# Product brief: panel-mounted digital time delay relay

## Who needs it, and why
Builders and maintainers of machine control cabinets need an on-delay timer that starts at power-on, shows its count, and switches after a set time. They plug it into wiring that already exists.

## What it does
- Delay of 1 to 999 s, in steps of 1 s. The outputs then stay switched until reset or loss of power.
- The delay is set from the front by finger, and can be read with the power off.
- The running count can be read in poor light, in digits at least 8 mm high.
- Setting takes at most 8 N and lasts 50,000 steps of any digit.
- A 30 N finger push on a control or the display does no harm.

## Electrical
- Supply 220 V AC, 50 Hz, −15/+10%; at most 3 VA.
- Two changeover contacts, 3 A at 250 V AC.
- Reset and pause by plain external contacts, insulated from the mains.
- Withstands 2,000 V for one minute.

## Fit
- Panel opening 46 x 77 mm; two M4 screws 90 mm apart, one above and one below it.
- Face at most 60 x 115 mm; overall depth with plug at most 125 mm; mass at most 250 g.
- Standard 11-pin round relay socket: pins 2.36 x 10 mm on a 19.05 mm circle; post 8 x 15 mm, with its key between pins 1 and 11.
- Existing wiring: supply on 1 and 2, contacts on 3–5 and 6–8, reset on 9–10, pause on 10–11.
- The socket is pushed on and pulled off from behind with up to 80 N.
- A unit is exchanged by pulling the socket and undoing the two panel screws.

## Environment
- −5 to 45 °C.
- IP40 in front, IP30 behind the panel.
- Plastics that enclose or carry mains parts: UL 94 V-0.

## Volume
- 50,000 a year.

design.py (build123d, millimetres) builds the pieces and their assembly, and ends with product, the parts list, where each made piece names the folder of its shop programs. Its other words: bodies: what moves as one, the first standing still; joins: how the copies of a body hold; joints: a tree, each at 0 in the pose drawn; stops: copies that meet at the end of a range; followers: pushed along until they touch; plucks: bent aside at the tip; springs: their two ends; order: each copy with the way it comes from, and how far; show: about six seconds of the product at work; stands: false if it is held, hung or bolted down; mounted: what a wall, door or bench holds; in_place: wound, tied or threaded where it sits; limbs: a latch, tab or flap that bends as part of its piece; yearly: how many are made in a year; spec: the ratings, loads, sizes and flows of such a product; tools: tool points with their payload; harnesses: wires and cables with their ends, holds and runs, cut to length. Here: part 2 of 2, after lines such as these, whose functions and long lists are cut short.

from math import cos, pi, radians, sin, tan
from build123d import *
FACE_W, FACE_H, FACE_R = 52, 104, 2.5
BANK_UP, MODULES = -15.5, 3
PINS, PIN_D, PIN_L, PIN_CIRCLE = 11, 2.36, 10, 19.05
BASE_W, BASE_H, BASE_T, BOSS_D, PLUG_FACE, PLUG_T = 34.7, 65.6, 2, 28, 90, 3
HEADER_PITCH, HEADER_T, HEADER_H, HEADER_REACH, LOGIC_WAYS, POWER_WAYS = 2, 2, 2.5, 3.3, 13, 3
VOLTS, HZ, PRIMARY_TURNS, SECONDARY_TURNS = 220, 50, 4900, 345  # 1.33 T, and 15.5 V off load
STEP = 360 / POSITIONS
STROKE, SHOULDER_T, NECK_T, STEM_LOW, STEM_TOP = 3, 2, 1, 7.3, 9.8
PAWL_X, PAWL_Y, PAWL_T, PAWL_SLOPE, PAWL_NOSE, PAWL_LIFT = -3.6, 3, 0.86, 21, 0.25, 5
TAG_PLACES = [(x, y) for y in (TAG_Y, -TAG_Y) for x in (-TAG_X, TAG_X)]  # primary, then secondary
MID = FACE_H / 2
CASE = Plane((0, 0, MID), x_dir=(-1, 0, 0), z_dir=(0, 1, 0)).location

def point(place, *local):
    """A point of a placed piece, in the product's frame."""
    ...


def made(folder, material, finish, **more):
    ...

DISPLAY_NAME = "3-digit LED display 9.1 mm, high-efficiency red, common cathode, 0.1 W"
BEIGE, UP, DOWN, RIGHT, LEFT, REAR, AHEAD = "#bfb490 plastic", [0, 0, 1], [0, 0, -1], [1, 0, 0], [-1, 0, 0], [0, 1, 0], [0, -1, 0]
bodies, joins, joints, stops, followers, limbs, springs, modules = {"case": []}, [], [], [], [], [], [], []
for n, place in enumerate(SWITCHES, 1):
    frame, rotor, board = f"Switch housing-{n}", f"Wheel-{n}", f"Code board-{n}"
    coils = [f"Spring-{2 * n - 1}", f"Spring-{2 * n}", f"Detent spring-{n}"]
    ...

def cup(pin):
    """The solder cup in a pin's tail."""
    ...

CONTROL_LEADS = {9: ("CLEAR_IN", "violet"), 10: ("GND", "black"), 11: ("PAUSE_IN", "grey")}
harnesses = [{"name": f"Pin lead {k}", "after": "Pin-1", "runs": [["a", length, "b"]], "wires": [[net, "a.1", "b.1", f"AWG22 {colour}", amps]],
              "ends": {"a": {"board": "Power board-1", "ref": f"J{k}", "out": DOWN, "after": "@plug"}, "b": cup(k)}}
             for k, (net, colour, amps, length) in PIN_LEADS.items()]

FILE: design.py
harnesses += [{"name": "Control leads", "after": "Pin-1",
               "ends": {"a": {"board": "Logic board-1", "ref": "J5", "after": "@plug"}} | {f"pin{k}": cup(k) for k in CONTROL_LEADS},
               "holds": {"fork": {"at": point(CASE, 6, -7, 73), "along": REAR}},
               "runs": [{"via": ["a", 34, "fork"], "cover": "sleeve"}, *[["fork", 16, f"pin{k}"] for k in CONTROL_LEADS]],
               "wires": [[net, f"a.{way}", f"pin{k}.1", f"AWG26 {colour}", 0.001] for way, (k, (net, colour)) in enumerate(CONTROL_LEADS.items(), 1)]}]
for n in range(1, MODULES + 1):
    nets = [f"{weight}>S{n}_{weight}" for weight in "1248"] + [f"C>COMMON{n}"]
    harnesses += [{"name": f"Switch leads {n}", "after": f"Code board-{n}", "runs": [["a", 40, "b"]],
                   "ends": {"a": {"board": f"Code board-{n}", "ref": "J1", "out": LEFT},
                            "b": {"board": "Logic board-1", "ref": f"J{n}", "after": "@electronics", "keyed": "each socket stands behind its own switch"}},
                   "wires": [[net, f"a.{k}", f"b.{k}", f"AWG28 {colour}", 0.001]
                             for k, (net, colour) in enumerate(zip(nets, ("brown", "red", "orange", "yellow", "green")), 1)]}]


def press(*keys):
    """One step of these wheels: in, then out with the pawl bent over the next tooth."""
    moves = [(0.6, 0, 0.1), (STROKE, 0, 1.7), (STROKE - 0.2, 1.5, 0.1), (0.6, PAWL_LIFT - 0.5, 0.4), (0, 0, 0.1)]
    return [{"move": {joint: value for key in keys for joint, value in ((key, depth), (key.replace(" ", " pawl "), lift))}, "seconds": seconds, "steady": True}
            for depth, lift, seconds in moves]


product = {
    "name": "Digital time delay relay",
    "yearly": 50000,
    "pieces": {
        "Bezel": made("bezel", "ABS V0", BEIGE),
        "Overlay": made("overlay", "PC", "#a89d7f plastic"),  # a V-0 grade, like the filter's
        "Filter": made("filter", "PC", "clear dark red"),
        "Shell": made("shell", "ABS V0", BEIGE),
        "Base": made("base", "PBT-GF30 V0", "black plastic"),
        "Pin": made("pin", "brass C260", "nickel", set=True),
        "Screw": {"bought": "TAPPING 2.9x9.5"},
        "Logic board": made("logic_board", "FR4", "green"),
        "Display board": made("display_board", "FR4", "black"),
        "Logic header": {"bought": f"right-angle pin header 1 x {LOGIC_WAYS}, 2 mm pitch", "material": "brass C260", "finish": "black plastic", "grams": 0.5},
        "Power header": {"bought": f"right-angle pin header 1 x {POWER_WAYS}, 2 mm pitch", "material": "brass C260", "finish": "black plastic", "grams": 0.1},
        # One bought unit, drawn as its reflector and its resin
        "Display": {"bought": DISPLAY_NAME, "material": "PC", "finish": "#2a0c0a plastic", "grams": 2},
        "LED segments": {"bought": DISPLAY_NAME, "material": "cast epoxy", "finish": "#c0281e plastic", "grams": 1.5},
        "Power board": made("power_board", "FR4", "green"),
        "Bobbin": made("bobbin", "PBT-GF30 V0", "white plastic"),
        "Primary winding": made("primary", "copper winding", "copper"),
        "Secondary winding": made("secondary", "copper winding", "copper"),
        "Core E": made("core_e", "electrical steel M400-50A", "steel"),
        "Core I": made("core_i", "electrical steel M400-50A", "steel"),
        "Transformer cup": made("cup", "PBT-GF30 V0", "blue plastic"),
        "Potting": made("potting", "cast epoxy", "black plastic"),  # a V-0 grade
        "Bobbin pin": made("bobbin_pin", "brass C260", "tin"),
        "Left end cap": made("left_cap", "ABS V0", BEIGE),
        "Right end cap": made("right_cap", "ABS V0", BEIGE),
        "Switch housing": made("housing", "ABS V0", BEIGE, set=True),
        "Window": made("window", "PC", "clear"),
        "Wheel": made("wheel", "acetal (POM)", "#4a4a52 plastic", set=True),
        "Wiper": made("wiper", "phosphor bronze", "gold", flexible=True),
        "Minus button": made("minus_button", "acetal (POM)", BEIGE),
        "Plus button": made("plus_button", "acetal (POM)", BEIGE),
        "Detent": made("detent", "PA6", "white plastic"),
        "Spring": made("spring", "spring steel", "steel"),
        "Detent spring": made("detent_spring", "spring steel", "steel"),
        "Code board": made("code_board", "FR4", "green"),
    },
    "bodies": bodies,
    "joins": joins + [
        ["Left end cap-1", "Switch housing-1", "press"], ["Left end cap-1", "Bezel-1", "snap"], ["Right end cap-1", "Bezel-1", "snap"],
        ["Overlay-1", "Bezel-1", "glue"], ["Filter-1", "Overlay-1", "glue"], ["Shell-1", "Bezel-1", "snap"],
        ["Base-1", "Logic board-1", "snap"], ["Base-1", "Power board-1", "snap"],
        *[[part, "Display board-1", "solder"] for part in ("Display-1", "Logic header-1", "Power header-1")],
        ["Logic header-1", "Logic board-1", "solder"], ["Power header-1", "Power board-1", "solder"],
        ["Core E-1", "Core I-1", "glue"], ["Transformer cup-1", "Power board-1", "glue"],  # the core is bonded in a clamp, metal on metal
        *[[part, "Potting-1", "glue"] for part in ("Transformer cup-1", "Bobbin-1", "Primary winding-1", "Secondary winding-1", "Core E-1", "Core I-1")],
        *[[f"Bobbin pin-{k}", "Primary winding-1" if y > 0 else "Secondary winding-1", "solder"] for k, (x, y) in enumerate(TAG_PLACES, 1)],
        *[[f"Pin-{k}", "Base-1", "stake"] for k in range(1, PINS + 1)],
        *[[f"Bobbin pin-{k}", other, how] for k in range(1, 5) for other, how in (("Bobbin-1", "press"), ("Power board-1", "solder"))],
    ],
    "joints": joints, "stops": stops, "followers": followers, "limbs": limbs, "springs": springs, "harnesses": harnesses,
    "plucks": [[f"{name} pawl {n + 1}", f"Wheel-{n + 1}"] for n in range(MODULES) for name in ("minus", "plus")],  # on its way back
    "order": modules + [
        {"group": "bank", "steps": [{"put": ["Left end cap-1"]}, *[{"put": [f"@switch {n + 1}"], "from": RIGHT, "travel": 8} for n in range(MODULES)],
                                    {"put": ["Right end cap-1"], "from": RIGHT, "travel": 8}]},
        {"group": "transformer", "steps": [
            {"put": ["Bobbin-1"]},
            {"put": [f"Bobbin pin-{k}" for k in range(1, 5)], "from": UP, "travel": 8},
            {"put": ["Primary winding-1", "Secondary winding-1"], "in_place": "wound"},
            {"put": ["Core E-1"], "from": REAR, "travel": 22},
            {"put": ["Core I-1"], "from": AHEAD, "travel": 8},
            {"put": ["Transformer cup-1"], "from": DOWN, "travel": 30},
            {"put": ["Potting-1"], "in_place": "poured"}]},
        {"group": "power", "steps": [{"put": ["Power board-1"]}, {"put": ["@transformer"], "from": DOWN, "travel": 22}]},
        {"group": "plug", "steps": [{"put": ["Base-1"]}, {"put": [f"Pin-{k}" for k in range(1, PINS + 1)], "from": REAR, "travel": 20}]},
        {"group": "electronics", "steps": [  # soldered from outside and tested, before it enters the case
            {"put": ["Display board-1"]},
            {"put": ["Logic header-1", "Power header-1"], "from": REAR, "travel": 8},
            {"put": ["Display-1", "LED segments-1"], "from": AHEAD, "travel": 8},
            {"put": ["Logic board-1"], "from": DOWN, "travel": 10},
            {"put": ["@power"], "from": UP, "travel": 35},
            {"put": ["@plug"], "from": REAR, "travel": 20}]},
        {"put": ["Bezel-1"]},
        {"put": ["Filter-1"], "from": AHEAD, "travel": 10},
        {"put": ["Overlay-1"], "from": AHEAD, "travel": 10},
        {"put": ["@bank"], "from": AHEAD, "travel": 45},
        {"put": ["@electronics"], "from": REAR, "travel": 45},
        {"put": ["Shell-1"], "from": REAR, "travel": 100},
        {"put": ["Screw-1", "Screw-2"], "from": REAR, "travel": 30},
    ],
    "show": press("plus 1", "minus 2", "plus 3") + press("plus 1", "minus 3") + [{"light": True, "seconds": 1.5}],
    "stands": False, "mounted": ["Bezel-1"],
    "spec": {"volts": VOLTS, "amps": 3, "hz": HZ, "ka": 1, "watts": 1.6, "watts_lost": 2.1,  # lost: with both contacts at 3 A
             "ip": 40,  # at the front; behind the panel the latch slits give IP30
             "size": [FACE_W, None, FACE_H],
             "loads": [{"joint": "plus 1", "newtons": 30}, {"joint": "minus 1", "newtons": 30}, {"on": "Filter-1", "newtons": 30, "way": REAR},  # a finger
                       {"on": "Base-1", "newtons": 80, "way": AHEAD}, {"on": "Base-1", "newtons": 80, "way": REAR}],  # the socket, on and off
             "mates": [["Base-1", "relay 11 pin", [0, PLUG_FACE, MID], AHEAD], ["Bezel-1", "panel opening 46 x 77"]],
             "swap": {"pull": AHEAD, "grip": "Bezel-1", "live": False, "tools": True},
             "work": [{"drive": "plus 1", "by": "finger", "out": "wheel 1", "travel": STEP}]},
}
